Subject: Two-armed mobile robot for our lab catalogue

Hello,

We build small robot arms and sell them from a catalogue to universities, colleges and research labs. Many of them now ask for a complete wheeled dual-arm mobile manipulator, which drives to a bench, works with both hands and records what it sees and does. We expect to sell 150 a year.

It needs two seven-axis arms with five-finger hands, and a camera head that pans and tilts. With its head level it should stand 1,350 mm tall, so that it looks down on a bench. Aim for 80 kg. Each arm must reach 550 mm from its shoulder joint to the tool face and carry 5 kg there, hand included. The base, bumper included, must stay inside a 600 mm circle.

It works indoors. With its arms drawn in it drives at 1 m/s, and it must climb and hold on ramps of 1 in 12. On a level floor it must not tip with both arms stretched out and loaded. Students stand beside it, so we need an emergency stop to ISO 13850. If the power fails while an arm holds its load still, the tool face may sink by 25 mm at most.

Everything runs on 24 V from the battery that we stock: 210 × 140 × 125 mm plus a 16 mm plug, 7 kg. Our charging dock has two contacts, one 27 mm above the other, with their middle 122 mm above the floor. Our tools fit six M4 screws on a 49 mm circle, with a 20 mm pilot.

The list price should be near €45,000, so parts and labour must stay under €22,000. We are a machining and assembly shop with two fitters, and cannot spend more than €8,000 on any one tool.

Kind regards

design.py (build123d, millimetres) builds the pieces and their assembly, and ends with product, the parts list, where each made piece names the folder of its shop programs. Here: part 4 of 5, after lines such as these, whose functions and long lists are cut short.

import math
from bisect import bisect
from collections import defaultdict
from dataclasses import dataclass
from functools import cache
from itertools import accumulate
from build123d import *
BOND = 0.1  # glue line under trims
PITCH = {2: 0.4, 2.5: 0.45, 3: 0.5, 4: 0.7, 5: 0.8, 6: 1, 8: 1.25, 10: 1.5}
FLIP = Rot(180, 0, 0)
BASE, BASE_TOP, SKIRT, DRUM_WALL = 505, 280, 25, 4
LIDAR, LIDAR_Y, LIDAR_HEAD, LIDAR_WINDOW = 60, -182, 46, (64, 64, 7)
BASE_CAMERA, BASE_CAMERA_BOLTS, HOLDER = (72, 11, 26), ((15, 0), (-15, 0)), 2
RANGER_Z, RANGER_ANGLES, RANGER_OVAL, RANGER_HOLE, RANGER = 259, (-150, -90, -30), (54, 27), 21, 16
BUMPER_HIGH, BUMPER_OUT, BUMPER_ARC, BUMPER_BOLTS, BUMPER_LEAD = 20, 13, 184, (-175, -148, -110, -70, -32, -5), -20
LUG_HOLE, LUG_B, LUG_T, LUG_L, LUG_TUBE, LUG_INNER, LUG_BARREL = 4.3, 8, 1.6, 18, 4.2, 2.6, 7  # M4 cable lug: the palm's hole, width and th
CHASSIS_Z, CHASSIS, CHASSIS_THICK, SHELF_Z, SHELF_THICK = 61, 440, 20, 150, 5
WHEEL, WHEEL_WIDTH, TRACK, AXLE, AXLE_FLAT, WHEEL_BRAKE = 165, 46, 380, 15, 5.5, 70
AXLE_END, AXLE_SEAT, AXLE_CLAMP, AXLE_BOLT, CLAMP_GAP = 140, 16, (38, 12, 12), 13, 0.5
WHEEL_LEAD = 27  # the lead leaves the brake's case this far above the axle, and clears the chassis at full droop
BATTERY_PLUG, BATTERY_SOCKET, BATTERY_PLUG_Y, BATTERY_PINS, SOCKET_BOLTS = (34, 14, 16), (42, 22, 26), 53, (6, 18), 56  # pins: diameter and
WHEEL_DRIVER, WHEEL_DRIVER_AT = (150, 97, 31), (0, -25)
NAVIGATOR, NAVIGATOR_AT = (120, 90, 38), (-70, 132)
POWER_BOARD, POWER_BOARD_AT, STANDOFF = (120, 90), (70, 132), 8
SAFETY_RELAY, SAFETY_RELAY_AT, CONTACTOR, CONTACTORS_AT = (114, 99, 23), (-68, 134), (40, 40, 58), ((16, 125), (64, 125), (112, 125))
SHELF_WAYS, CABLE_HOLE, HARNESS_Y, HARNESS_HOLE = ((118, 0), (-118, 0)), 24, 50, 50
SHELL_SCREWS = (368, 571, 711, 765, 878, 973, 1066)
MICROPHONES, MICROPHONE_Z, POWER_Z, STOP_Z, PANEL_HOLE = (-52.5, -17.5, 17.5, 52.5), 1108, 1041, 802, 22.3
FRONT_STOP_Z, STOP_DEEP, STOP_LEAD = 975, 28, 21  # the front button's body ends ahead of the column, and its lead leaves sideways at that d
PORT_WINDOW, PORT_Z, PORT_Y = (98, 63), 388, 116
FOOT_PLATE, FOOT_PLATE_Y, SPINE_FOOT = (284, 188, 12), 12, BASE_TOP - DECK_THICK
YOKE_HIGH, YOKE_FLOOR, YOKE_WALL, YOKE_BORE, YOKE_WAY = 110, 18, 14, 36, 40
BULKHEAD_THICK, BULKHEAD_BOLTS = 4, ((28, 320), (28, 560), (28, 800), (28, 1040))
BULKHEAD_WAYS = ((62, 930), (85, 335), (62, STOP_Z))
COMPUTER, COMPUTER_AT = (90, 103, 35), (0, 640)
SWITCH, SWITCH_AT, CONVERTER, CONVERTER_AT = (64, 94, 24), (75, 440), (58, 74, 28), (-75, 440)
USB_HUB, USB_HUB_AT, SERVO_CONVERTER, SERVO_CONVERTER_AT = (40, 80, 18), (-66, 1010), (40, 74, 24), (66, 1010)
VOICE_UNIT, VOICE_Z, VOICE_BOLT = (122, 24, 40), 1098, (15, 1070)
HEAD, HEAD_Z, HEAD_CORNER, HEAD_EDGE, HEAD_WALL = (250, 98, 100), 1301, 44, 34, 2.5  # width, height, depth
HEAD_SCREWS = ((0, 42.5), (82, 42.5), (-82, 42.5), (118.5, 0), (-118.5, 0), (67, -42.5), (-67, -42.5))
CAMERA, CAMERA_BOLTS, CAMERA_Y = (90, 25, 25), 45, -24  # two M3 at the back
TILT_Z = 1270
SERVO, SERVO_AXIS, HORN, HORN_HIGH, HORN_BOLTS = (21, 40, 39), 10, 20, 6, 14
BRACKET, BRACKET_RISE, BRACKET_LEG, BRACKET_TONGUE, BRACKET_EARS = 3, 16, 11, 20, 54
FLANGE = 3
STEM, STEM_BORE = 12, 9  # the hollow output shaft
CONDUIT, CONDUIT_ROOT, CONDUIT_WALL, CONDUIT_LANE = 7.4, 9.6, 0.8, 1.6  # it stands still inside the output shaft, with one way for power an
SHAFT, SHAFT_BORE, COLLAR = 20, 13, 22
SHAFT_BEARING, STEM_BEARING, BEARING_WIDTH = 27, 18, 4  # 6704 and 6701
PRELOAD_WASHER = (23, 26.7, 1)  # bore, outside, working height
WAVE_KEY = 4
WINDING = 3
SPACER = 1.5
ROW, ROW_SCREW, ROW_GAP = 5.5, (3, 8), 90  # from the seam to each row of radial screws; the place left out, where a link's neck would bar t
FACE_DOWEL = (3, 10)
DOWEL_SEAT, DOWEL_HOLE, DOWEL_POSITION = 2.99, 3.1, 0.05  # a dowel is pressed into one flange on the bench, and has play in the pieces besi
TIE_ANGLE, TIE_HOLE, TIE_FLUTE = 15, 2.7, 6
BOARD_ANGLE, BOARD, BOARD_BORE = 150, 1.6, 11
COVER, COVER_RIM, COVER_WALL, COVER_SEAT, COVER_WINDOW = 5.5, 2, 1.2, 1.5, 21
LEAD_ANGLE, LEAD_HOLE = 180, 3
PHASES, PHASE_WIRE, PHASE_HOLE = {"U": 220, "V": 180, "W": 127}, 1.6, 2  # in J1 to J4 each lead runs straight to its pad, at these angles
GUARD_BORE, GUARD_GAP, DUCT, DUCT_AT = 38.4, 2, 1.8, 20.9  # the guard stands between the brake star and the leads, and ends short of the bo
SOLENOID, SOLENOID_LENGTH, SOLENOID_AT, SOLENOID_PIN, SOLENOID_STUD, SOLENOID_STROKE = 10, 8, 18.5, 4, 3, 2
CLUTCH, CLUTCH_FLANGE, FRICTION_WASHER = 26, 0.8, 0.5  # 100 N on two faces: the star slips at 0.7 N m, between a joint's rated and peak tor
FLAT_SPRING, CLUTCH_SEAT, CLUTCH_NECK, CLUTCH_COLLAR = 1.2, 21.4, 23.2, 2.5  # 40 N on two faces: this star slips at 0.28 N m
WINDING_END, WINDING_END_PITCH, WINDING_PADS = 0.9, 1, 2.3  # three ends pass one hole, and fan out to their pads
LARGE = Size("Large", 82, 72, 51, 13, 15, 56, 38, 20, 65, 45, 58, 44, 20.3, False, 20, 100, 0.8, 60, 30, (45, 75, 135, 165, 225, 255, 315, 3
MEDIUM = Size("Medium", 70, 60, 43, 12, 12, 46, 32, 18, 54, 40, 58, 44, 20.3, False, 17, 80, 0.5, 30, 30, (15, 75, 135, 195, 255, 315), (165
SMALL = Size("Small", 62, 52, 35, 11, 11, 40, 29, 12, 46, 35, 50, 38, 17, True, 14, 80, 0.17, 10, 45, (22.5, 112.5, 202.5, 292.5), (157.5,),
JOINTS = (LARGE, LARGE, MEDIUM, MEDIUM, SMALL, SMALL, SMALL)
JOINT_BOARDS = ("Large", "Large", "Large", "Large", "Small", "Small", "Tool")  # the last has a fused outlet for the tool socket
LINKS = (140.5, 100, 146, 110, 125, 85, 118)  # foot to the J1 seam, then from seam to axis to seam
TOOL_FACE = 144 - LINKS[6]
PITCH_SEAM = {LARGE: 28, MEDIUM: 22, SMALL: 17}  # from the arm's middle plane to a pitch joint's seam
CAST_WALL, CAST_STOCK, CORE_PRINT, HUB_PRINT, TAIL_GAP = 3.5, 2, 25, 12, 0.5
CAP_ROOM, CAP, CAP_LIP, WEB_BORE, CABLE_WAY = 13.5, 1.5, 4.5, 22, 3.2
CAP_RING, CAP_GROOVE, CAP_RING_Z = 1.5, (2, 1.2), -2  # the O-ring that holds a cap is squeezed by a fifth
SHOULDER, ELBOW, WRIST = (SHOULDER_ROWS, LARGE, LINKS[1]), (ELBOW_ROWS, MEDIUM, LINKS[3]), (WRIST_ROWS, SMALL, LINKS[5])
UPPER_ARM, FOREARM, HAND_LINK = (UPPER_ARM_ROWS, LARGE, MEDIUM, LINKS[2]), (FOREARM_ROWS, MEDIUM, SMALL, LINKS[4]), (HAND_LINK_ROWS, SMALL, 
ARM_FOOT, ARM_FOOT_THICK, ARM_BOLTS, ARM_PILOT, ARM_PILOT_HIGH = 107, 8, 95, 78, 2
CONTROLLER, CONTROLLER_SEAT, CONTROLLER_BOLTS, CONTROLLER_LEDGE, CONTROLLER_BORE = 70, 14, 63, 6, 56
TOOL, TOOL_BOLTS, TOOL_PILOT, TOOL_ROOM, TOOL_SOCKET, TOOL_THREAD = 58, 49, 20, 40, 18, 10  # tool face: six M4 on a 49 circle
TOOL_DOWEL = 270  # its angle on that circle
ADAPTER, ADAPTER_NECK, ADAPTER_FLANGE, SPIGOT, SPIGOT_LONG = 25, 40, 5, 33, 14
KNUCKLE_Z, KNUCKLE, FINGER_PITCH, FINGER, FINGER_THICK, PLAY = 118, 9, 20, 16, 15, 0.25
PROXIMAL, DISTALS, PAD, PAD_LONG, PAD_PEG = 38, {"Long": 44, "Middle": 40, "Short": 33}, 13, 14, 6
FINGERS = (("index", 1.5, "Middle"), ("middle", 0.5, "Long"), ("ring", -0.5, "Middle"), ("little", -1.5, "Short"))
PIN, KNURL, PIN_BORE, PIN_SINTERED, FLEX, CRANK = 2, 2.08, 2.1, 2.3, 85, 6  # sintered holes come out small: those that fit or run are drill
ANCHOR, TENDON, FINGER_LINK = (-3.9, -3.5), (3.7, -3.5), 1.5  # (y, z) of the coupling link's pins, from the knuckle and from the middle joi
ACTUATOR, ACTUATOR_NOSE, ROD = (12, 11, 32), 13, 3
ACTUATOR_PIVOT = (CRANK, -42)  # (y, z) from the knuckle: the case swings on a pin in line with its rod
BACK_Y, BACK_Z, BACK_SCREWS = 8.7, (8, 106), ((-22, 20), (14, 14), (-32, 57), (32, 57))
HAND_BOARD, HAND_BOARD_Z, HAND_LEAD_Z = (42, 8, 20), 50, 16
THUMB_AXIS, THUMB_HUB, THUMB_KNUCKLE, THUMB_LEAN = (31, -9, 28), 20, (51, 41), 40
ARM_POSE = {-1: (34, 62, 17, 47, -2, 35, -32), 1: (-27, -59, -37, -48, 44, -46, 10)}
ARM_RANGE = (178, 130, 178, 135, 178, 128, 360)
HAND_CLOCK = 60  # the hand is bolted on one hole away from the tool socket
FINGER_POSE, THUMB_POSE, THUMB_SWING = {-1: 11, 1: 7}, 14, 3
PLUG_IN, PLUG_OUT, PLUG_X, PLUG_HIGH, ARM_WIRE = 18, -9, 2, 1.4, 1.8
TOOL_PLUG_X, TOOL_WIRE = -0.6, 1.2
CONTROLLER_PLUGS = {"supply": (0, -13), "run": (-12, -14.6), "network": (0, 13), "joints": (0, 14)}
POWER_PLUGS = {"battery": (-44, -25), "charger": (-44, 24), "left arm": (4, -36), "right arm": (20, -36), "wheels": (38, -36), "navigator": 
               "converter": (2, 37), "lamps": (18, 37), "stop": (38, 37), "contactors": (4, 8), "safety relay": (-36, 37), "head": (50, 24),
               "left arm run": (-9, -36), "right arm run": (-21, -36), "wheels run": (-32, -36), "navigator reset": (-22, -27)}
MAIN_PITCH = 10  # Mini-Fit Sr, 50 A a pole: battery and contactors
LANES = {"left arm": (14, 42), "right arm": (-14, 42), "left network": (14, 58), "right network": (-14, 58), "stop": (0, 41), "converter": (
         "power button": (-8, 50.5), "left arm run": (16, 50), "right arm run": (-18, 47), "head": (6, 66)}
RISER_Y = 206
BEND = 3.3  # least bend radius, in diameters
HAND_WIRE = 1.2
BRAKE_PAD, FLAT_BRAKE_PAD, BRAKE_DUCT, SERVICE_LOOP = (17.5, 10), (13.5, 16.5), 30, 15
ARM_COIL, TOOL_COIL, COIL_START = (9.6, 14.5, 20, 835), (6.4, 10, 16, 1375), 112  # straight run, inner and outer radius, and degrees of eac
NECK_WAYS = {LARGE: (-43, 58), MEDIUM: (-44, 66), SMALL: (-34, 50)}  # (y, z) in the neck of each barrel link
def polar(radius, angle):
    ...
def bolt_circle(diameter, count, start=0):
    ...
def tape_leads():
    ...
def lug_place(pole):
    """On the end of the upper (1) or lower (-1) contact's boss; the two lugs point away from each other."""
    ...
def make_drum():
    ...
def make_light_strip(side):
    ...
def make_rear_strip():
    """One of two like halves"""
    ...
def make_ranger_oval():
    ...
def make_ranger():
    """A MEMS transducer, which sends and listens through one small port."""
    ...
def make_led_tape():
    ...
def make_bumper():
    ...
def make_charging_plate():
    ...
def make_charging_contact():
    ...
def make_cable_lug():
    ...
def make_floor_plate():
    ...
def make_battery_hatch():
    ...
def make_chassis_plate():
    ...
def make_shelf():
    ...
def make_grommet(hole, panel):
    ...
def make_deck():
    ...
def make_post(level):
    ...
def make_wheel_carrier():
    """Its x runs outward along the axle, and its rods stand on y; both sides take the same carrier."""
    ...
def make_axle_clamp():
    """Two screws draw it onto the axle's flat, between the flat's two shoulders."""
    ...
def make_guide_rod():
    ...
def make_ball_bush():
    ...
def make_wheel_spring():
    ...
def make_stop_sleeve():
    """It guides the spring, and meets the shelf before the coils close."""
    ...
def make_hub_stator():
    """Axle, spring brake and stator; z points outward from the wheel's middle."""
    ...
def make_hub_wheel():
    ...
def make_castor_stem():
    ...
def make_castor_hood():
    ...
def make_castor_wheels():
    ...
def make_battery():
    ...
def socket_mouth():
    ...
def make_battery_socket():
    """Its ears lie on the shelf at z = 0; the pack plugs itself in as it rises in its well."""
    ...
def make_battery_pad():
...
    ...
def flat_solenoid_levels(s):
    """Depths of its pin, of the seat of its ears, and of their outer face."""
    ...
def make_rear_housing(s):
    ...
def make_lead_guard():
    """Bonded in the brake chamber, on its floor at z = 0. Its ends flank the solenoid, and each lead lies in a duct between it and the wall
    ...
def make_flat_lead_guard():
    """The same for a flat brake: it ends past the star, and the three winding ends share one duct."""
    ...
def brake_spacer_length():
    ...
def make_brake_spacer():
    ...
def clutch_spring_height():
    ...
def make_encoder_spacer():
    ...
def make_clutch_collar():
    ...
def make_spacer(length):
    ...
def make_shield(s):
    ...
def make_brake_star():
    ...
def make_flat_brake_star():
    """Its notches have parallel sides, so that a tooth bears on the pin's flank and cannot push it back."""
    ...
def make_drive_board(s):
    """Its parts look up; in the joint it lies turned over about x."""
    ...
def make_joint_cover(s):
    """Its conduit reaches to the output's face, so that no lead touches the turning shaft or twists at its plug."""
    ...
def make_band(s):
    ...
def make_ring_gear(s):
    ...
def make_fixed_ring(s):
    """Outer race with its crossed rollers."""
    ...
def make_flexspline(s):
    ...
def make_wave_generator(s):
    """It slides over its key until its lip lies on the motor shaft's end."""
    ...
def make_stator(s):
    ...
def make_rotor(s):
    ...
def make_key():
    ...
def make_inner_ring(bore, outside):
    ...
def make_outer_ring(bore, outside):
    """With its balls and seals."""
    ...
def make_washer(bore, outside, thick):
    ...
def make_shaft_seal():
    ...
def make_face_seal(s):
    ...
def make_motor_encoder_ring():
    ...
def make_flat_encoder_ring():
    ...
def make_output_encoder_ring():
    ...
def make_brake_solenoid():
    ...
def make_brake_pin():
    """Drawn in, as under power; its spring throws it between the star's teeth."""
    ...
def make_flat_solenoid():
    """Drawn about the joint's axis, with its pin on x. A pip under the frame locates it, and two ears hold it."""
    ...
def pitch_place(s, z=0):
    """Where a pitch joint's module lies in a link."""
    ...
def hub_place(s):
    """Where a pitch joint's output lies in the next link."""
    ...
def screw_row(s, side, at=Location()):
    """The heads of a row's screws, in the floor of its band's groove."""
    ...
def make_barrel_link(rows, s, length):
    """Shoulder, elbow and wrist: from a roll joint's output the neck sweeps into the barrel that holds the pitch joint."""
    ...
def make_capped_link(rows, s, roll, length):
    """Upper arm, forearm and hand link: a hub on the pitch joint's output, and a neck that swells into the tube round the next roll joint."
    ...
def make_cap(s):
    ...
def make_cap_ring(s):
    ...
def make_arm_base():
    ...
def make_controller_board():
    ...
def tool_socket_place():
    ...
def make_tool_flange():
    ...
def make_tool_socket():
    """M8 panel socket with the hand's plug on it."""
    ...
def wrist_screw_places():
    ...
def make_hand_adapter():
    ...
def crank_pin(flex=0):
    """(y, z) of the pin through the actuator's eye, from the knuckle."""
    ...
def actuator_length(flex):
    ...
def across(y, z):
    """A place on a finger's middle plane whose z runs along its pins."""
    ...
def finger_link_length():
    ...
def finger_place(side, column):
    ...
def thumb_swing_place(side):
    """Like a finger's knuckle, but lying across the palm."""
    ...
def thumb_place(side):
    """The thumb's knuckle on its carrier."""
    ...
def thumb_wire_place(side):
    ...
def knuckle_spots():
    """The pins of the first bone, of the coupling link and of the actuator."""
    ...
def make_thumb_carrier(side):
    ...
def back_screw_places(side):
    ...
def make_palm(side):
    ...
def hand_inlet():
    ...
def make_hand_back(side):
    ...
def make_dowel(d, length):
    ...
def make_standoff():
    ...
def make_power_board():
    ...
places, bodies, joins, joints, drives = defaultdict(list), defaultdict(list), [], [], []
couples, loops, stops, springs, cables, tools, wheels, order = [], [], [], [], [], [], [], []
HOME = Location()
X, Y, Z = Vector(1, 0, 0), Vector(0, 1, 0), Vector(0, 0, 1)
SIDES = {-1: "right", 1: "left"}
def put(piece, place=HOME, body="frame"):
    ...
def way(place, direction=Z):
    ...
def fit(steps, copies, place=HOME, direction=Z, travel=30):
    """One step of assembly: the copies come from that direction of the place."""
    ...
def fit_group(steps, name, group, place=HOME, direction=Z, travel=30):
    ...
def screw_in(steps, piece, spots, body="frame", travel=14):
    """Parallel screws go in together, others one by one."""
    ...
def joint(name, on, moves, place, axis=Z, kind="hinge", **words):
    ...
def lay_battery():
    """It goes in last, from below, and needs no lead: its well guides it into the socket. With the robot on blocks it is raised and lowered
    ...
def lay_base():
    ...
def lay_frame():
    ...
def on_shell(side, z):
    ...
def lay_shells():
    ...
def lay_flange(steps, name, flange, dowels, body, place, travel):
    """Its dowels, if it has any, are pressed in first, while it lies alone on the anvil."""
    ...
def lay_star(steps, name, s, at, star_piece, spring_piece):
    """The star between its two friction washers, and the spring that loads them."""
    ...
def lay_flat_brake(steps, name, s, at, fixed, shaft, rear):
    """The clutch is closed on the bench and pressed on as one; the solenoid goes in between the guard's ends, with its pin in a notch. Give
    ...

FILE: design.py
def lay_module(name, s, board, at, out, fixed, output, dowels):
    """Builds one joint module aside and slides it into its link: at places its fixed side, out its output."""
    rotor, size = name + " rotor", s.name + " "
    down = lambda depth, place=at: place * Pos(0, 0, -depth)

    def bearing(steps, kind, place, inner, outer, direction):
        return fit(steps, [put(kind + " inner ring", place, inner), put(kind + " outer ring", place, outer)], at, direction, 40)

    main, shaft_steps, rear_steps, clutch = [], [], [], []
    housing = fit(main, put(size + "motor housing", at, fixed))
    fit(main, put("Preload washer", down(s.front_bearing), fixed), at, -Z, 35)
    stator = fit(main, put(size + "stator", down(s.stack_start), fixed), at, -Z, 35)
    shaft = fit(shaft_steps, put(size + "motor shaft", at, rotor))
    front_inner, _ = bearing(shaft_steps, "Shaft bearing", down(s.front_bearing + BEARING_WIDTH), rotor, fixed, Z)
    rotor_key = fit(shaft_steps, put("Key", down(key_stations(s)[1]), rotor), at, X, 5)
    magnets = fit(shaft_steps, put(size + "rotor", down(s.stack_start), rotor), at, -Z, 45)
    fit(shaft_steps, put("Rotor spacer", down(s.stack_end + SPACER), rotor), at, -Z)
    rear_inner, _ = bearing(shaft_steps, "Shaft bearing", down(s.rear_bearing), rotor, fixed, -Z)
    _, nose_outer = bearing(shaft_steps, "Stem bearing", down(BEARING_WIDTH - s.nose), output, rotor, Z)
    _, tail_outer = bearing(shaft_steps, "Stem bearing", down(s.tail), output, rotor, -Z)
    fit_group(main, name + " shaft", shaft_steps, at, -Z, 60)
    seal = fit(main, put("Shaft seal", down(s.reducer - 1.2), fixed), at)  # over a fitting sleeve, which covers the keyway
    wave_key = fit(main, put("Key", down(WAVE_KEY), rotor), at, X, 5)
    rear = fit(rear_steps, put(size + "rear housing", at, fixed))
    shield = fit(rear_steps, put(size + "shield", down(s.plate), fixed), at)
    if not s.flat_brake:
        seat = down(s.floor) * Pos(SOLENOID_AT, 0)
        brake = fit(rear_steps, [put("Brake solenoid", seat, fixed), put("Brake pin", seat, name + " brake")], at, -Z)
        joint(name + " brake", fixed, name + " brake", seat, -Z, "slide", range=[0, SOLENOID_STROKE], holds_by=brake)
        joins.append([fit(rear_steps, put("Lead guard", down(s.floor), fixed), at, -Z), rear, "glue"])
    fit_group(main, name + " rear housing", rear_steps, at, -Z)
    if s.flat_brake:  # the spacers are pressed on ahead of the reducer, while the shaft's bare nose stands on the anvil
        ring, ring_depth, ring_seat = "Small motor encoder ring", s.stem_end, lay_flat_brake(main, name, s, at, fixed, shaft, rear)
    else:
        ring, ring_depth, ring_seat = "Motor encoder ring", s.encoder, shaft
        hubs = [fit(main, put("Brake spacer", down(s.encoder - brake_spacer_length()), rotor), at, -Z), fit(clutch, put("Brake spacer", down(s.encoder), rotor))]
        lay_star(clutch, name, s, at, "Brake star", "Clutch spring")
        fit_group(main, name + " clutch", clutch, at, -Z)
        joins.extend([hub, shaft, "press"] for hub in hubs)
    fit(main, put(size + "face seal", down(s.reducer - 0.4), fixed), at)
    *_, wave, gear = fit(main, [put(size + "fixed ring", at, fixed), put(size + "flexspline", at, fixed), put(size + "wave generator", at, rotor), put(size + "ring gear", out, output)], at)
    screw_in(main, f"Screw M2.5x{s.tie_screw}", [down(s.tie_seat) * Pos(*p) * FLIP for p in bolt_circle(s.tie_circle, 4, TIE_ANGLE)], fixed, 50)
    fit(main, put(size + "face seal", out * Pos(0, 0, s.face - FLANGE - 0.4), output), at)
    stem = put(size + "output shaft", out, output)
    lay_flange(main, name + " output shaft", stem, [out * Pos(*p, s.face + CAST_WALL - FACE_DOWEL[1]) for p in dowels], output, at, 85)
    screw_in(main, "Countersunk screw M2x6", [out * Pos(*p, s.face) for p in bolt_circle(s.bolts, 2, s.flange_angle)], output)
    fast_ring = fit(main, put(ring, down(ring_depth), rotor), at, -Z)
    slow_ring = fit(main, put("Output encoder ring", down(s.stem_end), output), at, -Z)
    fit(main, put(board, down(s.board) * FLIP, fixed), at, -Z)
    fit(main, put(size + "joint cover", down(s.board + BOARD) * FLIP, fixed), at, -Z, s.board + s.face + COVER)
    screw_in(main, "Screw M2x8", [down(s.board + BOARD + COVER_SEAT) * Pos(*p) * FLIP for p in bolt_circle(s.board_circle, 2, BOARD_ANGLE)], fixed)
    fit_group(order, name + " module", main, at, Z, s.board + 12)
    joins.extend([a, b, "press"] for a, b in ((front_inner, shaft), (rear_inner, shaft), (nose_outer, shaft), (tail_outer, shaft), (seal, housing), (rotor_key, shaft), (wave_key, shaft)))
    joins.extend([a, b, "glue"] for a, b in ((stator, housing), (magnets, shaft), (wave, shaft), (shield, rear), (fast_ring, ring_seat), (slow_ring, stem)))
    joint(rotor, fixed, rotor, down(s.stack_start))
    couples.append({"follows": rotor, "drive": name, "ratio": s.ratio + 1, "between": [wave, gear], "unit": True})  # the ring gear is the output
    drives.append({"joint": name, "by": [stator, magnets], "rated": s.torque, "peak": 2 * s.torque, "speed": 180, "brake": True})


def arm_links(side):
    """The place of each link, from the arm's base to the tool flange."""
    links = [arm_place(side)]
    for k, (length, angle) in enumerate(zip(LINKS, ARM_POSE[side])):
        links.append(links[-1] * Pos(0, 0, length) * (Rot(0, angle, 0) if k % 2 else Rot(0, 0, angle)))
    return links


def arm_bodies(side):
    return ["frame"] + [f"{SIDES[side]} {link}" for link in ("shoulder", "upper arm", "elbow", "forearm", "wrist", "hand link", "hand")]


def module_places(side, k):
    """Fixed side and output of an arm's joint k."""
    links, s = arm_links(side), JOINTS[k]
    if k % 2:
        return links[k] * pitch_place(s, LINKS[k]), links[k + 1] * hub_place(s)
    return links[k] * Pos(0, 0, LINKS[k]), links[k + 1]


def lay_arm_base(side):
    group, foot = [], arm_place(side)
    board = foot * Pos(0, 0, CONTROLLER_SEAT) * FLIP
    fit(group, put("Arm base", foot))
    fit(group, put("Arm controller board", board), board)
    screw_in(group, "Screw M3x6", [board * Pos(*p, BOARD) for p in bolt_circle(CONTROLLER_BOLTS, 3)])
    fit_group(order, SIDES[side] + " arm base", group, foot)
    screw_in(order, "Screw M5x16", [foot * Pos(*p, ARM_FOOT_THICK) for p in bolt_circle(ARM_BOLTS, 6)], travel=20)


def lay_row(s, side, at, body, link):
    """The screws, and the band over them."""
    screw_in(order, "Countersunk screw M3x8", screw_row(s, side, at), body, 10)
    band = put(s.name + " band", at * Pos(0, 0, side * ROW), body)
    order.append({"put": [band], "in_place": "opened"})  # stretched over the link into its groove
    joins.append([band, link, "press"])


def lay_arm(side):
    links, names = arm_links(side), arm_bodies(side)
    tool_dowel = links[-1] * Pos(*polar(TOOL_BOLTS / 2, TOOL_DOWEL), TOOL_FACE + ADAPTER_FLANGE - FACE_DOWEL[1])
    for k, (s, piece) in enumerate(zip(JOINTS, ("Shoulder", "Upper arm", "Elbow", "Forearm", "Wrist", "Hand link", "Tool flange"))):
        name, fixed, output = f"{SIDES[side]} J{k + 1}", names[k], names[k + 1]
        at, out = module_places(side, k)
        holder = bodies[fixed][0] if k else f"Arm base-{list(SIDES).index(side) + 1}"
        link = put(piece, links[k + 1], output)
        joint(name, fixed, output, at, range=[-ARM_RANGE[k] - ARM_POSE[side][k], ARM_RANGE[k] - ARM_POSE[side][k]])
        lay_module(name, s, JOINT_BOARDS[k] + " drive board", at, out, fixed, output, face_dowel_spots(s) if k % 2 else [])
        lay_row(s, -1, at, fixed, holder)
        lay_flange(order, name + " flange", link, [tool_dowel] if piece == "Tool flange" else [], output, at, s.face + 3)
        if k % 2:
            screw_in(order, "Screw M3x12", [out * Pos(*p, s.face + CAST_WALL) for p in face_screw_spots(s)], output)
            group, seat = [], out * Pos(0, 0, s.face + CAP_ROOM)
            cap, ring = fit(group, put(s.name + " cap", seat, output)), put(s.name + " cap ring", seat * Pos(0, 0, CAP_RING_Z), output)
            group.append({"put": [ring], "in_place": "opened"})  # stretched over the lip
            fit_group(order, name + " cap", group, at)
            joins.extend([[ring, cap, "press"], [ring, link, "press"]])
        else:
            lay_row(s, 1, out, output, link)
    screw_in(order, "Tool socket", [links[-1] * tool_socket_place()], names[-1])
    tools.append({"on": link, "at": (links[-1] * Pos(0, 0, TOOL_FACE)).position, "payload_kg": 5})


def tip_flex(flex):
    """The angle of a finger's middle joint, from the coupling link's four-bar."""
    y, z, _ = Vector(*ANCHOR).rotate(Axis.Z, -flex) - Vector(0, PROXIMAL)
    reach, arm = math.hypot(y, z), math.hypot(*TENDON)
    return math.degrees(math.atan2(z, y) + math.acos((reach ** 2 + arm ** 2 - finger_link_length() ** 2) / (2 * reach * arm)) - math.atan2(TENDON[1], TENDON[0]))


def lay_actuator(steps, name, knuckle, flex, carrier, crank):
    """A screw actuator that is pinned at both ends, so that its rod only pushes and pulls."""
    length = actuator_length(flex)
    pivot = knuckle * Pos(0, *ACTUATOR_PIVOT) * Rot(math.degrees(math.asin((CRANK - crank_pin(flex)[0]) / length)), 0, 0)
    eye, case_body, rod_body = pivot * Pos(0, 0, length), name + " actuator", name + " rod"
    case, rod = fit(steps, [put("Finger actuator case", pivot * Pos(0, *ACTUATOR_PIVOT).inverse(), case_body), put("Finger actuator rod", eye, rod_body)], knuckle, Y, 15)
    joins.append([fit(steps, put("Pin 2x16", eye * across(0, 0) * Pos(0, 0, -8), rod_body), knuckle, X), rod, "press"])
    joint(name, carrier, crank, knuckle, X, range=[-flex, FLEX - flex])
    joint(case_body, carrier, case_body, pivot, X)
    joint(rod_body, case_body, rod_body, eye, Z, "slide", range=[actuator_length(0) - length, actuator_length(FLEX) - length])
    loops.append({"between": [crank, rod_body], "at": eye.position, "axis": way(knuckle, X)})
    drives.append({"joint": name, "by": [case, rod], "rated": 0.75, "peak": 1.2, "speed": 150, "brake": False})  # 125 and 200 N on the 6 mm crank


def lay_finger(steps, name, knuckle, flex, length, carrier):
    root = knuckle * Rot(flex, 0, 0)
    middle = root * Pos(0, 0, PROXIMAL) * Rot(tip_flex(flex), 0, 0)
    anchor, tendon = knuckle * across(*ANCHOR), middle * across(*TENDON)
    group, tip = [], name + " tip"
    distal = fit(group, put(length + " distal bone", middle, tip))
    pad = fit(group, put("Finger pad", middle * Pos(0, 0, DISTALS[length] - PAD_LONG), tip), middle)
    fit(group, put("Finger link", Plane(anchor.position, tendon.position - anchor.position, way(knuckle, X)).location * Pos(0, 0, -FINGER_LINK / 2), name + " link"), root, Y)
    tendon_pin = fit(group, put("Knurled pin 2x8", tendon * Pos(0, 0, -4), tip), tendon)
    proximal = fit(group, put("Proximal bone", root, name), root, -Z, 55)
    middle_pin = fit(group, put("Knurled pin 2x16", middle * across(0, 0) * Pos(0, 0, -8), name), tendon)
    lay_actuator(group, name, knuckle, flex, carrier, name)
    fit_group(steps, name, group, knuckle, Y)
    joins.extend([[pad, distal, "glue"], [tendon_pin, distal, "press"], [middle_pin, proximal, "press"]])
    joint(tip, name, tip, middle, X, range=[-tip_flex(flex), tip_flex(FLEX) - tip_flex(flex)])
    joint(name + " link", carrier, name + " link", anchor)
    loops.append({"between": [name + " link", tip], "at": tendon.position, "axis": way(tendon)})


def hand_place(side):
    return arm_links(side)[-1] * Pos(0, 0, TOOL_FACE + ADAPTER) * Rot(0, 0, -side * HAND_CLOCK)


def lay_hand(side):
    name, thumb_side, hand = SIDES[side], -side, hand_place(side)
    body, title, flange = name + " hand", name.capitalize(), hand * Pos(0, 0, -ADAPTER)
    group, thumb = [], []
    palm = fit(group, put(title + " palm", hand, body))
    for finger, column, length in FINGERS:
        lay_finger(group, f"{name} {finger} finger", hand * finger_place(thumb_side, column), FINGER_POSE[side], length, body)
    for y, z in knuckle_spots():
        joins.append([fit(group, put("Knuckle pin", hand * across(y, KNUCKLE_Z + z), body), hand, X, 90), palm, "press"])
    swing, base = hand * thumb_swing_place(thumb_side), name + " thumb swing"
    knuckle = swing * Rot(THUMB_SWING, 0, 0) * thumb_place(thumb_side)
    carrier = fit(thumb, put(title + " thumb carrier", swing * Rot(THUMB_SWING, 0, 0), base))
    lay_actuator(thumb, base, swing, THUMB_SWING, body, base)
    lay_finger(thumb, name + " thumb", knuckle, THUMB_POSE, "Short", base)
    for spot in knuckle_spots():
        joins.append([fit(thumb, put("Knurled pin 2x24", knuckle * across(*spot) * Pos(0, 0, -12), base), knuckle, X), carrier, "press"])
    fit_group(group, base, thumb, hand, Y, 45)
    joins.append([fit(group, put("Knurled pin 2x30", swing * across(0, 0) * Pos(0, 0, -15), body), hand, -Z, 35), palm, "glue"])
    joins.append([fit(group, put("Knurled pin 2x24", swing * across(*ACTUATOR_PIVOT) * Pos(0, 0, -12), body), hand, -Z, 60), palm, "glue"])
    fit(group, put("Hand controller", hand, body), hand, Y)
    fit(group, put(title + " hand back", hand, body), hand, Y)
    screw_in(group, "Tapping screw 2.9x9.5", [hand * place for place in back_screw_places(thumb_side)], body)
    fit(order, put("Hand adapter", arm_links(side)[-1] * Pos(0, 0, TOOL_FACE) * Rot(0, 0, HAND_CLOCK), body), hand, Z, 10)
    screw_in(order, "Screw M4x12", [flange * Pos(*p, ADAPTER_FLANGE) for p in bolt_circle(TOOL_BOLTS, 6)], body)
    fit_group(order, body, group, hand, Z, SPIGOT_LONG + 2)
    screw_in(order, "Tapping screw 2.9x9.5", [flange * place for place in wrist_screw_places()], body)


def lay_head():
    servo, foot = tilt_servo_place(), neck_foot()
    fit(order, put("Neck", HOME, "neck"), travel=40)
    screw_in(order, "Screw M3x8", [Pos(*p, foot + 4) for p in bolt_circle(HORN_BOLTS, 4, 45)], "neck", 60)
    tilt = fit(order, [put("Neck servo case", servo, "neck"), put("Neck servo horns", servo, "head")])
    screw_in(order, "Screw M2.5x8", neck_screw_places(), "neck", 25)
    fit(order, put("Tilt bracket", Pos(0, 0, TILT_Z), "head"))
    for spots in (horn_threads()[:4], horn_threads()[4:]):
        screw_in(order, "Screw M3x8", [servo * at * Pos(0, 0, BRACKET) for _, at, _ in spots], "head")
    fit(order, put("Head camera", in_head(0, 0, CAMERA_Y), "head"), HOME, -Y)
    screw_in(order, "Screw M3x6", [in_head(side * CAMERA_BOLTS / 2, 0, CAMERA_Y + BRACKET) for side in SIDES], "head")
    fit(order, put("Face shell", HOME, "head"), HOME, -Y, 60)
    screw_in(order, "Tapping screw 2.9x9.5", [in_head(side * BRACKET_EARS, 0, CAMERA_Y + BRACKET) for side in SIDES], "head")
    fit(order, put("Rear head shell", HOME, "head"), HOME, Y, 60)
    screw_in(order, "Tapping screw 2.9x9.5", [in_head(*p, 2.5) for p in HEAD_SCREWS], "head", 50)
    joint("head tilt", "neck", "head", servo, range=[-30, 10])
    drives.append({"joint": "head tilt", "by": tilt, "rated": 0.8, "peak": 2, "speed": 330, "brake": False})


def lay_robot():
    lay_base()
    lay_frame()
    for side in SIDES:
        lay_arm_base(side)
    lay_shells()
    for side in (1, -1):
        lay_arm(side)
        lay_hand(side)
    lay_head()
    lay_battery()
    lay_cables()


def copies(piece, shape):
    return [place * shape for place in places[piece]]


def made(folder, material, finish, threads=(), **words):
    return {"folder": folder, "material": material, "finish": finish, **({"threads": list(threads)} if threads else {}), **words}


def bought(name, material, finish, grams, threads=()):
    return {"bought": name, "material": material, "finish": finish, "grams": grams, **({"threads": list(threads)} if threads else {})}


def thread(d, at, depth, male=False, pitch=None):
    return {"male": male, "d": d, "pitch": pitch or PITCH[d], "from": at.position, "to": at.position - way(at) * depth}


def tapped(holes):
    return [thread(*hole) for hole in holes]


def dowel_tolerances(s, at, face, pilot):
    """The dowel holes of an output face, held to the face at that height and to the pilot under it."""
    point = lambda *p: (at * Pos(*p)).position
    return {"datums": [point(s.bolts / 2, 0, face), point(pilot / 2, 0, face - 0.5)],
            "features": [{"at": point(*p, face + 1), "size": "H7", "position": DOWEL_POSITION} for p in face_dowel_spots(s)]}


def reducer(s):
    return f"strain wave reducer {s.frame}, {s.ratio} to 1, with crossed roller bearing, {s.module} across"


def motor(s):
    return f"frameless torque motor {s.stator} x {s.stack}, 24 V, {s.motor_torque} N m, 3100 rpm"


# ---------------------------------------------------------------- cables


def on(body, place, *points):
    return [(body, (place * Pos(*point)).position) for point in points]


def cable(d, corners, finish="black rubber"):
    """A cable along corners (body, point), each rounded to its bend radius."""
    headings = [(b - a).normalized() for (_, a), (_, b) in zip(corners, corners[1:])]
    through = [[*corners[0], headings[0]]]
    for (body, corner), before, after in zip(corners[1:], headings, [*headings[1:], headings[-1]]):
        reach = BEND * d * (after - before).length / (after + before).length
        for point, heading in ((corner - before * reach, before), (corner + after * reach, after)):
            if (point - through[-1][1]).length > d / 4:
                through.append([body, point, heading])
    through[-1][1] = corners[-1][1]
    cables.append({"d": d, "finish": finish, "through": through})


def trunk(d, *points, finish="black rubber"):
    cable(d, on("frame", HOME, *points), finish)


def from_plug(name, z, aside=0):
    """Up from a plug of the power board."""
    x, y = (a + b for a, b in zip(POWER_BOARD_AT, POWER_PLUGS[name]))
    return (x + aside, y, SHELF_Z + SHELF_THICK + STANDOFF + BOARD), (x + aside, y, z)


def lay_base_cables():
    driver_side, driver_back = WHEEL_DRIVER[0] / 2, WHEEL_DRIVER_AT[1] + WHEEL_DRIVER[1] / 2
    navigator_front, navigator_side = NAVIGATOR_AT[1] - NAVIGATOR[1] / 2, NAVIGATOR_AT[0] + NAVIGATOR[0] / 2
    for pole, finish in ((1, "red rubber"), (-1, "black rubber")):
        rise = [(x, y - pole * MAIN_PITCH / 2, z) for x, y, z in from_plug("battery", 206)]
        trunk(6.5, *((pole * BATTERY_PINS[1] / 2, BATTERY_PLUG_Y, z) for z in (socket_mouth() + BATTERY_SOCKET[2], 206)), *rise[::-1], finish=finish)
        tail = [(lug_place(pole) * Pos(along, 0, LUG_TUBE / 2)).position for along in (LUG_L - LUG_B / 2, 36)]
        x, _, z = tail[-1]
        trunk(3, *tail, (x, 220, z), (pole * 6, 220, z), (pole * 6, 220, 205), *from_plug("charger", 205, 2.5 * pole)[::-1], finish=finish)
    trunk(6, *from_plug("wheels", 204), (55, 52, 178), (55, driver_back, 178), finish="red rubber")
    *_, (_, y, z) = rise = from_plug("navigator", 188)
    trunk(3, *rise, (navigator_side, y - 15, z), finish="red rubber")
    trunk(4, (-58, navigator_front, 166), (-58, driver_back, 166))
    trunk(4, (-10, LIDAR_Y + LIDAR / 2, 180), (-10, -110, 180), (-88, -110, 180), (-88, navigator_front, 180))
    _, y, z = (base_camera_place() * Pos(0, BASE_CAMERA[1] / 2, 7)).position
    trunk(4, (-33, y, z), (-33, -135, z), (-96, -125, 180), (-96, navigator_front, 180))
    for angle, x, y in zip(RANGER_ANGLES, (-78, -70, -62), (-80, -130, -80)):
        trunk(3, (*polar(BASE / 2 - 12, angle), RANGER_Z), (*polar(160, angle), RANGER_Z), (x, y, RANGER_Z), (x, 55, RANGER_Z), (x, 55, 176), (x, navigator_front, 176))
    trunk(3, (*polar(BASE / 2, BUMPER_LEAD), SKIRT + BUMPER_HIGH / 2), (*polar(234, BUMPER_LEAD), SKIRT + BUMPER_HIGH / 2), (*polar(234, BUMPER_LEAD), 180), (100, -62, 180), (driver_side, -62, 180))
    for side, lamp, (x, y) in zip((1, -1), tape_leads(), SHELF_WAYS):
        trunk(2.4, *((lamp * Pos(0, 0, -depth)).position for depth in (-BOND / 2, 28)), (side * 142, 190, 200), (88 + side * 14, 190, 200), *from_plug("lamps", 200, 1.3 * side)[::-1])
        cable(6, on("frame", HOME, (side * driver_side, y, 172), (x, y, 172), (x, y, 130), (x, y + 54, 136))  # a loop takes the wheel's travel
              + on(SIDES[side] + " wheel carrier", HOME, (x, y + 54, 80), (x, y, WHEEL / 2 + WHEEL_LEAD), (side * (AXLE_END + AXLE_SEAT + 2), y, WHEEL / 2 + WHEEL_LEAD)))


def lay_stop_cables():
    """Three contactors lie in series: the safety relay opens the first two, and the third shorts the precharge resistor. Their leads rise behind the shelf."""
    ((x0, y), (x1, _), (x2, _)), half, foot = CONTACTORS_AT, CONTACTOR[0] / 2, CHASSIS_Z + CHASSIS_THICK
    relay_side, relay_back = (at + size / 2 for at, size in zip(SAFETY_RELAY_AT, SAFETY_RELAY))
    for x, aside in ((x0 + 12, -MAIN_PITCH), (x1, 0), (x2 - 14, MAIN_PITCH)):
        trunk(6.5, *from_plug("contactors", 222, aside), (x, RISER_Y, 222), (x, RISER_Y, foot + 45), (x, y + half, foot + 45), finish="red rubber")
    for start, end in ((x0, x1), (x1, x2)):
        trunk(6.5, (start + half, y, foot + 45), (end - half, y, foot + 45), finish="red rubber")
    trunk(2.4, (x1 + half, y, foot + 12), (x2 - half, y, foot + 12))  # the third coil lies between the coils' common return and its own output
    trunk(2.4, *((x2 + half + out, y, foot + up) for out, up in ((0, 45), (10, 45), (10, 12), (0, 12))), finish="red rubber")
    trunk(5, *from_plug("safety relay", 212), (-28, RISER_Y, 212), (-28, RISER_Y, foot + 12), (-28, relay_back, foot + 12), finish="yellow rubber")
    trunk(3, (relay_side, y, foot + 12), (x0 - half, y, foot + 12), finish="yellow rubber")
    trunk(3, (relay_side, y - half - 14, foot + 12), (x1 - 12, y - half - 14, foot + 12), (x1 - 12, y - half, foot + 12), finish="yellow rubber")
    *_, (x, _, z) = rise = from_plug("wheels run", 180)
    trunk(2.4, *rise, (x, WHEEL_DRIVER_AT[1] + WHEEL_DRIVER[1] / 2, z), finish="yellow rubber")
    *_, (_, y, z) = rise = from_plug("navigator reset", 184)
    trunk(2.4, *rise, (NAVIGATOR_AT[0] + NAVIGATOR[0] / 2, y - 12, z), finish="yellow rubber")

def lay_torso_cables():
    (computer_foot, computer_top), (switch_foot, switch_top), (converter_foot, converter_top), (hub_foot, hub_top), (servos_foot, servos_top) = (
        (z - size[1] / 2, z + size[1] / 2) for size, (_, z) in bulkhead_units())
    for side, high, socket, rise in ((1, 219, 64, 60), (-1, 229, 50, 25)):
        name = SIDES[side]
        board = arm_place(side) * Pos(0, 0, CONTROLLER_SEAT) * FLIP
        supply, network = ([(board * Pos(*CONTROLLER_PLUGS[plug], z)).position for z in (58, BOARD)] for plug in ("supply", "network"))
        trunk(5, *from_plug(name + " arm", high), (*LANES[name + " arm"], high), (*LANES[name + " arm"], yoke_z() + 20), *supply, finish="red rubber")
        run, (x, y) = name + " arm run", CONTROLLER_PLUGS["run"]
        trunk(2.4, *from_plug(run, high + 5), (*LANES[run], high + 5), (*LANES[run], yoke_z() + 20), (board * Pos(x / 2, y / 3, 58)).position, (board * Pos(x, y, BOARD)).position,
              finish="yellow rubber")
        trunk(5, (socket, 21, switch_top), (socket, 21, switch_top + rise), (socket - 18, 58, switch_top + rise), *((*LANES[name + " network"], z) for z in (switch_top + rise + 20, yoke_z() + 20)),
              *network, finish="blue rubber")
    trunk(5, *from_plug("converter", 240), (*LANES["converter"], 240), (*LANES["converter"], 345), (-58, 19, 375), (-58, 19, converter_foot), finish="red rubber")
    stop, power = on_shell(1, STOP_Z), on_shell(-1, POWER_Z)
    for aside in (1.7, -1.7):
        trunk(2.4, *from_plug("stop", 250, aside), Vector(*LANES["stop"], 250) + X * aside, *((stop * Pos(aside, 0, -depth)).position for depth in (59, STOP_DEEP)), finish="yellow rubber")
    front = on_shell(-1, FRONT_STOP_Z)  # both channels run on from the rear button to the front one and back
    trunk(3, *((front * Pos(x, 0, -STOP_LEAD)).position for x in (10, 46)), (60, -35, STOP_Z), *((stop * Pos(x, 0, -STOP_LEAD)).position for x in (60, 10)), finish="yellow rubber")
    trunk(5, (-40, NAVIGATOR_AT[1] - NAVIGATOR[1] / 2, 172), (-40, 55, 172), (*LANES["base network"], 255), (*LANES["base network"], 310), (55, 55, 340), (55, 17, 368), (55, 17, switch_foot),
          finish="blue rubber")
    trunk(4, (-52, 19, converter_top), (-52, 19, 505), (-30, 19, 560), (-30, 19, computer_foot), finish="red rubber")
    trunk(3, (CONVERTER_AT[0] + CONVERTER[0] / 2, 21, CONVERTER_AT[1]), (SWITCH_AT[0] - SWITCH[0] / 2, 21, SWITCH_AT[1]), finish="red rubber")
    trunk(3, (-60, 16, converter_top), (-60, 16, hub_foot), finish="red rubber")
    trunk(5, (57, 10, switch_top), (57, 10, 515), (38, 10, 560), (38, 10, computer_foot), finish="blue rubber")
    for (kind, x, z, *_), end in zip(port_spots(), ((SWITCH_AT[0] - 25, BULKHEAD_THICK + SWITCH[2], 420), (24, 12, computer_foot), (-23, 30, computer_foot), (-23, 12, computer_foot))):
        turns = [(x, 70, PORT_Z + z), (end[0], 48, end[2])] if kind == "Ethernet" else [(x, end[1], PORT_Z + z)]
        trunk(4, (x, PORT_Y - 26, PORT_Z + z), *turns, end)
    trunk(4, (-38, 14, computer_top), (-38, 14, 730), (-50, 14, 790), (-50, 14, hub_foot))
    x, z = BULKHEAD_WAYS[0]
    trunk(3, (-x - 5, 16, hub_foot), (-x - 5, 16, z), (-x - 5, -25, z), (-50, -68, 1045), (-50, -68, VOICE_Z - VOICE_UNIT[2] / 2))
    for aside, finish in ((0, "black rubber"), (2.5, "red rubber")):
        trunk(1.6, (38 + aside, 14, computer_top), (38 + aside, 14, 730), (x + aside, 14, z), (x + aside, -25, z), (45 + aside, -64 - aside, POWER_Z - 25),
              *((power * Pos(aside, 0, -depth)).position for depth in (39 - aside, 30)), finish=finish)
    trunk(2.4, *((*LANES["power button"], high) for high in (socket_mouth() + BATTERY_SOCKET[2], 715)), (-6, 20, 760), (-6, 20, 880), (5 - x, 26, z), (5 - x, -25, z), (-44, -66, POWER_Z - 25),
          *((power * Pos(-5, 0, -depth)).position for depth in (39, 30)))
    plate, window = yoke_z() + YOKE_HIGH, neck_foot() + 9
    trunk(3, (-56, 14, hub_top), (-56, 14, hub_top + 14), (-4, 40, hub_top + 22), (-4, 40, plate - 60), (-4, 22, plate - 52), (-4, 22, plate - SERVO[2]))
    trunk(4, *from_plug("head", 244), (*LANES["head"], 244), (*LANES["head"], 700), (26, 60, 760), (52, 36, 900), (52, 22, 955), (52, 22, servos_foot), finish="red rubber")
    trunk(3, (54, 14, servos_top), (54, 14, hub_top + 14), (4, 40, hub_top + 22), (4, 40, plate - 60), (4, 22, plate - 52), (4, 22, plate - SERVO[2]), finish="red rubber")
    loop = lambda side: on("frame", HOME, (4 * side, HARNESS_Y + 10, window), (36 * side, HARNESS_Y + 14, window), (36 * side, 36, window)) + on("neck", HOME, (4 * side, 36, window))
    cable(3, on("frame", HOME, (-4, SERVO[1] - SERVO_AXIS, plate - 28), (-4, HARNESS_Y + 10, plate - 28)) + loop(-1) + on("neck", HOME, (-4, 0, window), (-4, 0, TILT_Z + SERVO_AXIS - SERVO[1])))
    cable(3.5, on("frame", HOME, (-66, 16, hub_top), (-66, 16, hub_top + 16), (-40, 50, hub_top + 18), (4, 50, hub_top + 18), (4, 50, plate - 80), (4, HARNESS_Y + 10, plate - 20)) + loop(1)
          + on("neck", HOME, (4, -17, window), (4, -17, TILT_Z)) + on("head", HOME, (34, -37, TILT_Z + 4), (34, -37, HEAD_Z - CAMERA[1] / 2)))


def plug_level(s):
    return -s.board - BOARD - PLUG_HIGH


def service_loop(x):
    """One turn of spare lead, as points (across, onward): with it the first module is plugged in outside the arm's base."""
    a = SERVICE_LOOP
    return [(x, a), (a, a), (a, -a), (-a, -a), (-a, a - 3 - x / 2)]


def coil(x, level, sizes, turn):
    """Corners of a flat spiral that starts over the conduit, with its joint turned so far from mid travel."""
    run, inner, outer, wound = sizes
    steps = round((wound + turn) / 45)
    return [(x, 0, level), (x, run, level), *((*polar(inner + (outer - inner) * k / steps, COIL_START + (wound + turn) * k / steps), level) for k in range(steps + 1))]


def lay_motor_leads(s, at, body):
    winding = -s.stack_end - WINDING
    if s.flat_brake:
        for row in (1, 0, -1):
            corners = ((s.leads, row * y, z) for y, z in ((WINDING_END_PITCH, winding), (WINDING_END_PITCH, -s.floor - 1), (WINDING_PADS, -s.board)))
            cable(WINDING_END, on(body, at * Rot(0, 0, LEAD_ANGLE), *corners), "yellow rubber")
        return cable(1, on(body, at, *((*FLAT_BRAKE_PAD, -depth) for depth in (flat_solenoid_levels(s)[2], s.board))), "blue rubber")
    for angle in PHASES.values():
        cable(PHASE_WIRE, on(body, at, *((*polar(DUCT_AT, angle), z) for z in (winding, GUARD_GAP - s.board)), (*polar(s.leads, angle), -s.board)), "yellow rubber")
    duct = polar(DUCT_AT, BRAKE_DUCT)
    cable(1, on(body, at, (SOLENOID_AT, SOLENOID / 2, -s.floor - 2), (*duct, -s.floor - 2), (*duct, GUARD_GAP - s.board), (*BRAKE_PAD, -s.board)), "blue rubber")


def lay_arm_cables(side):
    """From each joint's board a flat power pair and a CAN pair run through the cover's conduit, in which they lie still. Beyond it they are coiled like a clock spring, which takes
    the joint's turn by bending: 2.3 turns give or take a half, and at J7 3.8 give or take one. Drawn out, the coil lets the next module be plugged in outside its link.
    They are threaded on the bench with their contacts crimped on, which then snap into the plug."""
    links, names = arm_links(side), arm_bodies(side)
    for k, s in enumerate(JOINTS):
        lay_motor_leads(s, module_places(side, k)[0], names[k])
    for lane, finish in ((1, "red rubber"), (-1, "black rubber")):
        x, layer = lane * CONDUIT_LANE, lane * (ARM_WIRE / 2 + 0.1)
        ledge = CONTROLLER_SEAT + PLUG_HIGH
        corners = on("frame", links[0], (x, -CONTROLLER_PLUGS["joints"][1], ledge), (x, 0, ledge), *((*p, ledge + 20 + layer) for p in service_loop(x)), (x, PLUG_IN + 8, ledge + 35))
        for k, (s, turn) in enumerate(zip(JOINTS, ARM_POSE[side])):
            (at, _), fixed, body, link = module_places(side, k), names[k], names[k + 1], links[k + 1]
            cable(ARM_WIRE, corners + on(fixed, at, (x, PLUG_IN + (3 if k % 2 else 7), plug_level(s)), (x, PLUG_IN, plug_level(s))), finish)
            corners = on(fixed, at, (x, PLUG_OUT, plug_level(s)), (x, 0, plug_level(s) - 1), (x, 0, s.face - 1))
            if k == len(JOINTS) - 1:
                corners += on(body, at, *coil(x, s.face + 5 + layer, TOOL_COIL, turn))
                cable(TOOL_WIRE, corners + on(body, link, (x, TOOL_COIL[2] - 1, TOOL_SOCKET + 2), (x, TOOL_ROOM / 2, TOOL_SOCKET + 2)), finish)
            elif k % 2:
                high = s.face + CAST_WALL + CABLE_WAY
                y = PITCH_SEAM[s] + high
                corners += on(body, at, *coil(x, high + 3.5 + layer, ARM_COIL, turn))
                corners += on(body, link, (x, y, ARM_COIL[2] - 1), (x, y, s.tube / 2), (x, PLUG_IN + 8, LINKS[k + 1] + plug_level(JOINTS[k + 1]) - 10))
            else:
                corners += on(body, at, *coil(x, s.face + 9 + layer, ARM_COIL, turn)) + on(body, link, (x, *NECK_WAYS[s]))


def lay_hand_cables(side):
    hand, thumb, body = hand_place(side), -side, SIDES[side] + " hand"
    socket, inlet = arm_links(side)[-1] * tool_socket_place(), hand * hand_inlet()
    low, high, groove = HAND_BOARD_Z - HAND_BOARD[2] / 2, HAND_BOARD_Z + HAND_BOARD[2] / 2, BACK_Y + 2.6
    cable(3.5, on(body, socket, (0, 0, 13), (0, 0, 27)) + on(body, hand, (thumb * 40, 36, 22)) + on(body, inlet, (0, 0, 22), (0, 0, -2)) + on(body, hand, (0, groove, low - 4), (0, BACK_Y + 1.8, low + 6)))
    for _, column, _ in FINGERS:
        x, rear = thumb * column * FINGER_PITCH, KNUCKLE_Z - ACTUATOR_NOSE - ACTUATOR[2]
        cable(HAND_WIRE, on(body, hand, (0.55 * x, 4.5, high), (0.55 * x, 4.5, high + 4), (x, 4.5, rear - 4), (x, 4.5, rear)))
    _, y, z = THUMB_AXIS
    cable(HAND_WIRE, on(body, hand, (-thumb * 4, y + CRANK + 2.5, z), (-thumb * 4, groove, z), (-thumb * 4, BACK_Y + 0.65, low + 4)))
    knuckle = hand * thumb_swing_place(thumb) * Rot(THUMB_SWING, 0, 0) * thumb_place(thumb)
    cable(HAND_WIRE, on(SIDES[side] + " thumb swing", knuckle * thumb_wire_place(thumb), (0, 0, 0), (0, 0, 9.5))
          + on(body, hand, (thumb * 27, 5, z + 5.1), (thumb * 4, 3, z + 5.1), (thumb * 4, groove + 1, z + 5.1), (thumb * 4, BACK_Y + 0.65, low + 8)))


def lay_cables():
    lay_base_cables()
    lay_stop_cables()
    lay_torso_cables()
    for side in SIDES:
        lay_arm_cables(side)
        lay_hand_cables(side)


def arm_to(side, angles):
    return {f"{SIDES[side]} J{k}": -side * angle - drawn for k, (angle, drawn) in enumerate(zip(angles, ARM_POSE[side]), 1)}


def hands_to(names, angle):
    return {f"{side} {name}": angle for side in SIDES.values() for name in names}


if __name__ == "__main__":
    lay_robot()
    assembly = Compound(children=[
        *copies("Chassis plate", make_chassis_plate()),  # Chassis plate
        *copies("Floor plate", make_floor_plate()),  # Floor plate
        *copies("Battery hatch", make_battery_hatch()),  # Battery hatch
        *copies("Shelf", make_shelf()),  # Shelf
        *copies("Deck", make_deck()),  # Deck
        *copies("Lower post", make_post(0)),  # Lower post
        *copies("Middle post", make_post(1)),  # Middle post
        *copies("Upper post", make_post(2)),  # Upper post
        *copies("Wheel carrier", make_wheel_carrier()),  # Wheel carrier
        *copies("Axle clamp", make_axle_clamp()),  # Axle clamp
        *copies("Wheel spring", make_wheel_spring()),  # Wheel spring
        *copies("Stop sleeve", make_stop_sleeve()),  # Stop sleeve
        *copies("Guide rod", make_guide_rod()),  # Guide rod
        *copies("Ball bush", make_ball_bush()),  # Ball bush
        *copies("Hub motor stator", make_hub_stator()),  # Hub motor stator
        *copies("Hub motor wheel", make_hub_wheel()),  # Hub motor wheel
        *copies("Castor stem", make_castor_stem()),  # Castor stem
        *copies("Castor hood", make_castor_hood()),  # Castor hood
        *copies("Castor wheels", make_castor_wheels()),  # Castor wheels
        *copies("Battery", make_battery()),  # Battery
        *copies("Battery pad", make_battery_pad()),  # Battery pad
        *copies("Battery socket", make_battery_socket()),  # Battery socket
        *copies("Safety relay", make_eared_unit(SAFETY_RELAY)),  # Safety relay
        *copies("Contactor", make_eared_unit(CONTACTOR)),  # Contactor
        *copies("Lidar", make_lidar()),  # Lidar
        *copies("Base depth camera", make_base_camera()),  # Base depth camera
        *copies("Camera holder", make_camera_holder()),  # Camera holder
        *copies("Wheel driver", make_cased_unit(WHEEL_DRIVER)),  # Wheel driver
        *copies("Navigation computer", make_cased_unit(NAVIGATOR, 12)),  # Navigation computer
        *copies("Power board", make_power_board()),  # Power board
        *copies("Standoff", make_standoff()),  # Standoff
        *copies("Shelf grommet", make_grommet(CABLE_HOLE, SHELF_THICK)),  # Shelf grommet
        *copies("Bulkhead grommet", make_grommet(CABLE_HOLE, BULKHEAD_THICK)),  # Bulkhead grommet
        *copies("Harness grommet", make_grommet(HARNESS_HOLE, FOOT_PLATE[2])),  # Harness grommet
        *copies("Drum", make_drum()),  # Drum
        *copies("Left light strip", make_light_strip(1)),  # Left light strip
        *copies("Right light strip", make_light_strip(-1)),  # Right light strip
        *copies("Rear strip", make_rear_strip()),  # Rear strip
        *copies("LED tape", make_led_tape()),  # LED tape
        *copies("Ranger oval", make_ranger_oval()),  # Ranger oval
        *copies("Ultrasonic ranger", make_ranger()),  # Ultrasonic ranger
        *copies("Bumper", make_bumper()),  # Bumper
        *copies("Charging plate", make_charging_plate()),  # Charging plate
        *copies("Charging contact", make_charging_contact()),  # Charging contact
        *copies("Cable lug", make_cable_lug()),  # Cable lug
        *copies("Foot plate", make_foot_plate()),  # Foot plate
        *copies("Spine", make_spine()),  # Spine
        *copies("Yoke", make_yoke()),  # Yoke
        *copies("Bulkhead", make_bulkhead()),  # Bulkhead
        *copies("Neck plate", make_neck_plate()),  # Neck plate
        *copies("Arm dowel", make_dowel(4, 12)),  # Arm dowel
        *copies("Main computer", make_eared_unit(COMPUTER, 10)),  # Main computer
        *copies("Ethernet switch", make_eared_unit(SWITCH)),  # Ethernet switch
        *copies("Converter", make_eared_unit(CONVERTER, 6)),  # Converter
        *copies("USB hub", make_eared_unit(USB_HUB)),  # USB hub
        *copies("Servo converter", make_eared_unit(SERVO_CONVERTER, 4)),  # Servo converter
        *copies("Voice unit", make_voice_unit()),  # Voice unit
        *copies("Front shell", make_torso_shell(-1)),  # Front shell
        *copies("Rear shell", make_torso_shell(1)),  # Rear shell
        *copies("Shell block", make_shell_block()),  # Shell block
        *copies("Shell boss A", make_shell_boss(SHELL_SCREWS[0])),  # Shell boss A
        *copies("Shell boss B", make_shell_boss(SHELL_SCREWS[1])),  # Shell boss B
        *copies("Shell boss C", make_shell_boss(SHELL_SCREWS[2])),  # Shell boss C
        *copies("Shell boss D", make_shell_boss(SHELL_SCREWS[3])),  # Shell boss D
        *copies("Shell boss E", make_shell_boss(SHELL_SCREWS[4])),  # Shell boss E
        *copies("Shell boss F", make_shell_boss(SHELL_SCREWS[5])),  # Shell boss F
        *copies("Shell boss G", make_shell_boss(SHELL_SCREWS[6])),  # Shell boss G
        *copies("Left chest trim", make_chest_trim(1)),  # Left chest trim
        *copies("Right chest trim", make_chest_trim(-1)),  # Right chest trim
        *copies("Collar", make_collar()),  # Collar
        *copies("Port panel", make_port_panel()),  # Port panel
        *copies("Flank plug", make_flank_plug()),  # Flank plug
        *copies("Ethernet socket", make_port("Ethernet")),  # Ethernet socket
        *copies("HDMI socket", make_port("HDMI")),  # HDMI socket
        *copies("USB socket", make_port("USB")),  # USB socket
        *copies("Stop button body", make_stop_body()),  # Stop button body
        *copies("Stop button head", make_stop_head()),  # Stop button head
        *copies("Panel nut", make_panel_nut()),  # Panel nut
        *copies("Power button body", make_power_button_body()),  # Power button body
        *copies("Power button cap", make_power_button_cap()),  # Power button cap
        *copies("Power button nut", make_panel_nut()),  # Power button nut
        *copies("Neck servo case", make_servo_case()),  # Neck servo case
        *copies("Neck servo horns", make_servo_horns()),  # Neck servo horns
        *copies("Neck", make_neck()),  # Neck
        *copies("Tilt bracket", make_tilt_bracket()),  # Tilt bracket
        *copies("Face shell", make_head_shell(-1)),  # Face shell
        *copies("Rear head shell", make_head_shell(1)),  # Rear head shell
        *copies("Head camera", make_head_camera()),  # Head camera
        *copies("Arm base", make_arm_base()),  # Arm base
        *copies("Arm controller board", make_controller_board()),  # Arm controller board
        *copies("Shoulder", make_barrel_link(*SHOULDER)),  # Shoulder
        *copies("Upper arm", make_capped_link(*UPPER_ARM)),  # Upper arm
        *copies("Elbow", make_barrel_link(*ELBOW)),  # Elbow
        *copies("Forearm", make_capped_link(*FOREARM)),  # Forearm
        *copies("Wrist", make_barrel_link(*WRIST)),  # Wrist
        *copies("Hand link", make_capped_link(*HAND_LINK)),  # Hand link
        *copies("Tool flange", make_tool_flange()),  # Tool flange
        *copies("Tool socket", make_tool_socket()),  # Tool socket
        *copies("Large motor housing", make_motor_housing(LARGE)),  # Large motor housing
        *copies("Large rear housing", make_rear_housing(LARGE)),  # Large rear housing
        *copies("Large motor shaft", make_motor_shaft(LARGE)),  # Large motor shaft
        *copies("Large output shaft", make_output_shaft(LARGE)),  # Large output shaft
        *copies("Large shield", make_shield(LARGE)),  # Large shield
        *copies("Large ring gear", make_ring_gear(LARGE)),  # Large ring gear
        *copies("Large fixed ring", make_fixed_ring(LARGE)),  # Large fixed ring
        *copies("Large flexspline", make_flexspline(LARGE)),  # Large flexspline
        *copies("Large wave generator", make_wave_generator(LARGE)),  # Large wave generator
        *copies("Large stator", make_stator(LARGE)),  # Large stator
        *copies("Large rotor", make_rotor(LARGE)),  # Large rotor
        *copies("Large face seal", make_face_seal(LARGE)),  # Large face seal
        *copies("Large band", make_band(LARGE)),  # Large band
        *copies("Large cap ring", make_cap_ring(LARGE)),  # Large cap ring
        *copies("Large cap", make_cap(LARGE)),  # Large cap
        *copies("Large drive board", make_drive_board(LARGE)),  # Large drive board
        *copies("Large joint cover", make_joint_cover(LARGE)),  # Large joint cover
        *copies("Medium motor housing", make_motor_housing(MEDIUM)),  # Medium motor housing
        *copies("Medium rear housing", make_rear_housing(MEDIUM)),  # Medium rear housing
        *copies("Medium motor shaft", make_motor_shaft(MEDIUM)),  # Medium motor shaft
        *copies("Medium output shaft", make_output_shaft(MEDIUM)),  # Medium output shaft
        *copies("Medium shield", make_shield(MEDIUM)),  # Medium shield
        *copies("Medium ring gear", make_ring_gear(MEDIUM)),  # Medium ring gear
        *copies("Medium fixed ring", make_fixed_ring(MEDIUM)),  # Medium fixed ring
        *copies("Medium flexspline", make_flexspline(MEDIUM)),  # Medium flexspline
        *copies("Medium wave generator", make_wave_generator(MEDIUM)),  # Medium wave generator
        *copies("Medium stator", make_stator(MEDIUM)),  # Medium stator
        *copies("Medium rotor", make_rotor(MEDIUM)),  # Medium rotor
        *copies("Medium face seal", make_face_seal(MEDIUM)),  # Medium face seal
        *copies("Medium band", make_band(MEDIUM)),  # Medium band
        *copies("Medium cap ring", make_cap_ring(MEDIUM)),  # Medium cap ring
        *copies("Medium cap", make_cap(MEDIUM)),  # Medium cap
        *copies("Medium joint cover", make_joint_cover(MEDIUM)),  # Medium joint cover
        *copies("Small motor housing", make_motor_housing(SMALL)),  # Small motor housing
        *copies("Small rear housing", make_rear_housing(SMALL)),  # Small rear housing
        *copies("Small motor shaft", make_motor_shaft(SMALL)),  # Small motor shaft
        *copies("Small output shaft", make_output_shaft(SMALL)),  # Small output shaft
        *copies("Small shield", make_shield(SMALL)),  # Small shield
        *copies("Small ring gear", make_ring_gear(SMALL)),  # Small ring gear
        *copies("Small fixed ring", make_fixed_ring(SMALL)),  # Small fixed ring
        *copies("Small flexspline", make_flexspline(SMALL)),  # Small flexspline
        *copies("Small wave generator", make_wave_generator(SMALL)),  # Small wave generator
        *copies("Small stator", make_stator(SMALL)),  # Small stator
        *copies("Small rotor", make_rotor(SMALL)),  # Small rotor
        *copies("Small face seal", make_face_seal(SMALL)),  # Small face seal
        *copies("Small band", make_band(SMALL)),  # Small band
        *copies("Small cap ring", make_cap_ring(SMALL)),  # Small cap ring
        *copies("Small cap", make_cap(SMALL)),  # Small cap
        *copies("Small drive board", make_drive_board(SMALL)),  # Small drive board
        *copies("Tool drive board", make_drive_board(SMALL)),  # Tool drive board
        *copies("Small joint cover", make_joint_cover(SMALL)),  # Small joint cover
        *copies("Rotor spacer", make_spacer(SPACER)),  # Rotor spacer
        *copies("Encoder spacer", make_encoder_spacer()),  # Encoder spacer
        *copies("Clutch collar", make_clutch_collar()),  # Clutch collar
        *copies("Small brake star", make_flat_brake_star()),  # Small brake star
        *copies("Small lead guard", make_flat_lead_guard()),  # Small lead guard
        *copies("Small clutch spring", make_washer(COLLAR + 0.1, CLUTCH, FLAT_SPRING)),  # Small clutch spring
        *copies("Small brake solenoid", make_flat_solenoid()),  # Small brake solenoid
        *copies("Small brake pin", make_brake_pin()),  # Small brake pin
        *copies("Small motor encoder ring", make_flat_encoder_ring()),  # Small motor encoder ring
        *copies("Brake spacer", make_brake_spacer()),  # Brake spacer
        *copies("Brake star", make_brake_star()),  # Brake star
        *copies("Lead guard", make_lead_guard()),  # Lead guard
        *copies("Friction washer", make_washer(COLLAR + 0.1, CLUTCH, FRICTION_WASHER)),  # Friction washer
        *copies("Clutch spring", make_washer(COLLAR + 0.1, CLUTCH, clutch_spring_height())),  # Clutch spring
        *copies("Preload washer", make_washer(*PRELOAD_WASHER)),  # Preload washer
        *copies("Dowel 3x10", make_dowel(*FACE_DOWEL)),  # Dowel 3x10
        *copies("Shaft bearing inner ring", make_inner_ring(SHAFT, SHAFT_BEARING)),  # Shaft bearing inner ring
        *copies("Shaft bearing outer ring", make_outer_ring(SHAFT, SHAFT_BEARING)),  # Shaft bearing outer ring
        *copies("Stem bearing inner ring", make_inner_ring(STEM, STEM_BEARING)),  # Stem bearing inner ring
        *copies("Stem bearing outer ring", make_outer_ring(STEM, STEM_BEARING)),  # Stem bearing outer ring
        *copies("Shaft seal", make_shaft_seal()),  # Shaft seal
        *copies("Key", make_key()),  # Key
        *copies("Brake solenoid", make_brake_solenoid()),  # Brake solenoid
        *copies("Brake pin", make_brake_pin()),  # Brake pin
        *copies("Motor encoder ring", make_motor_encoder_ring()),  # Motor encoder ring
        *copies("Output encoder ring", make_output_encoder_ring()),  # Output encoder ring
        *copies("Hand adapter", make_hand_adapter()),  # Hand adapter
        *copies("Left palm", make_palm(-1)),  # Left palm
        *copies("Left hand back", make_hand_back(-1)),  # Left hand back
        *copies("Left thumb carrier", make_thumb_carrier(-1)),  # Left thumb carrier
        *copies("Right palm", make_palm(1)),  # Right palm
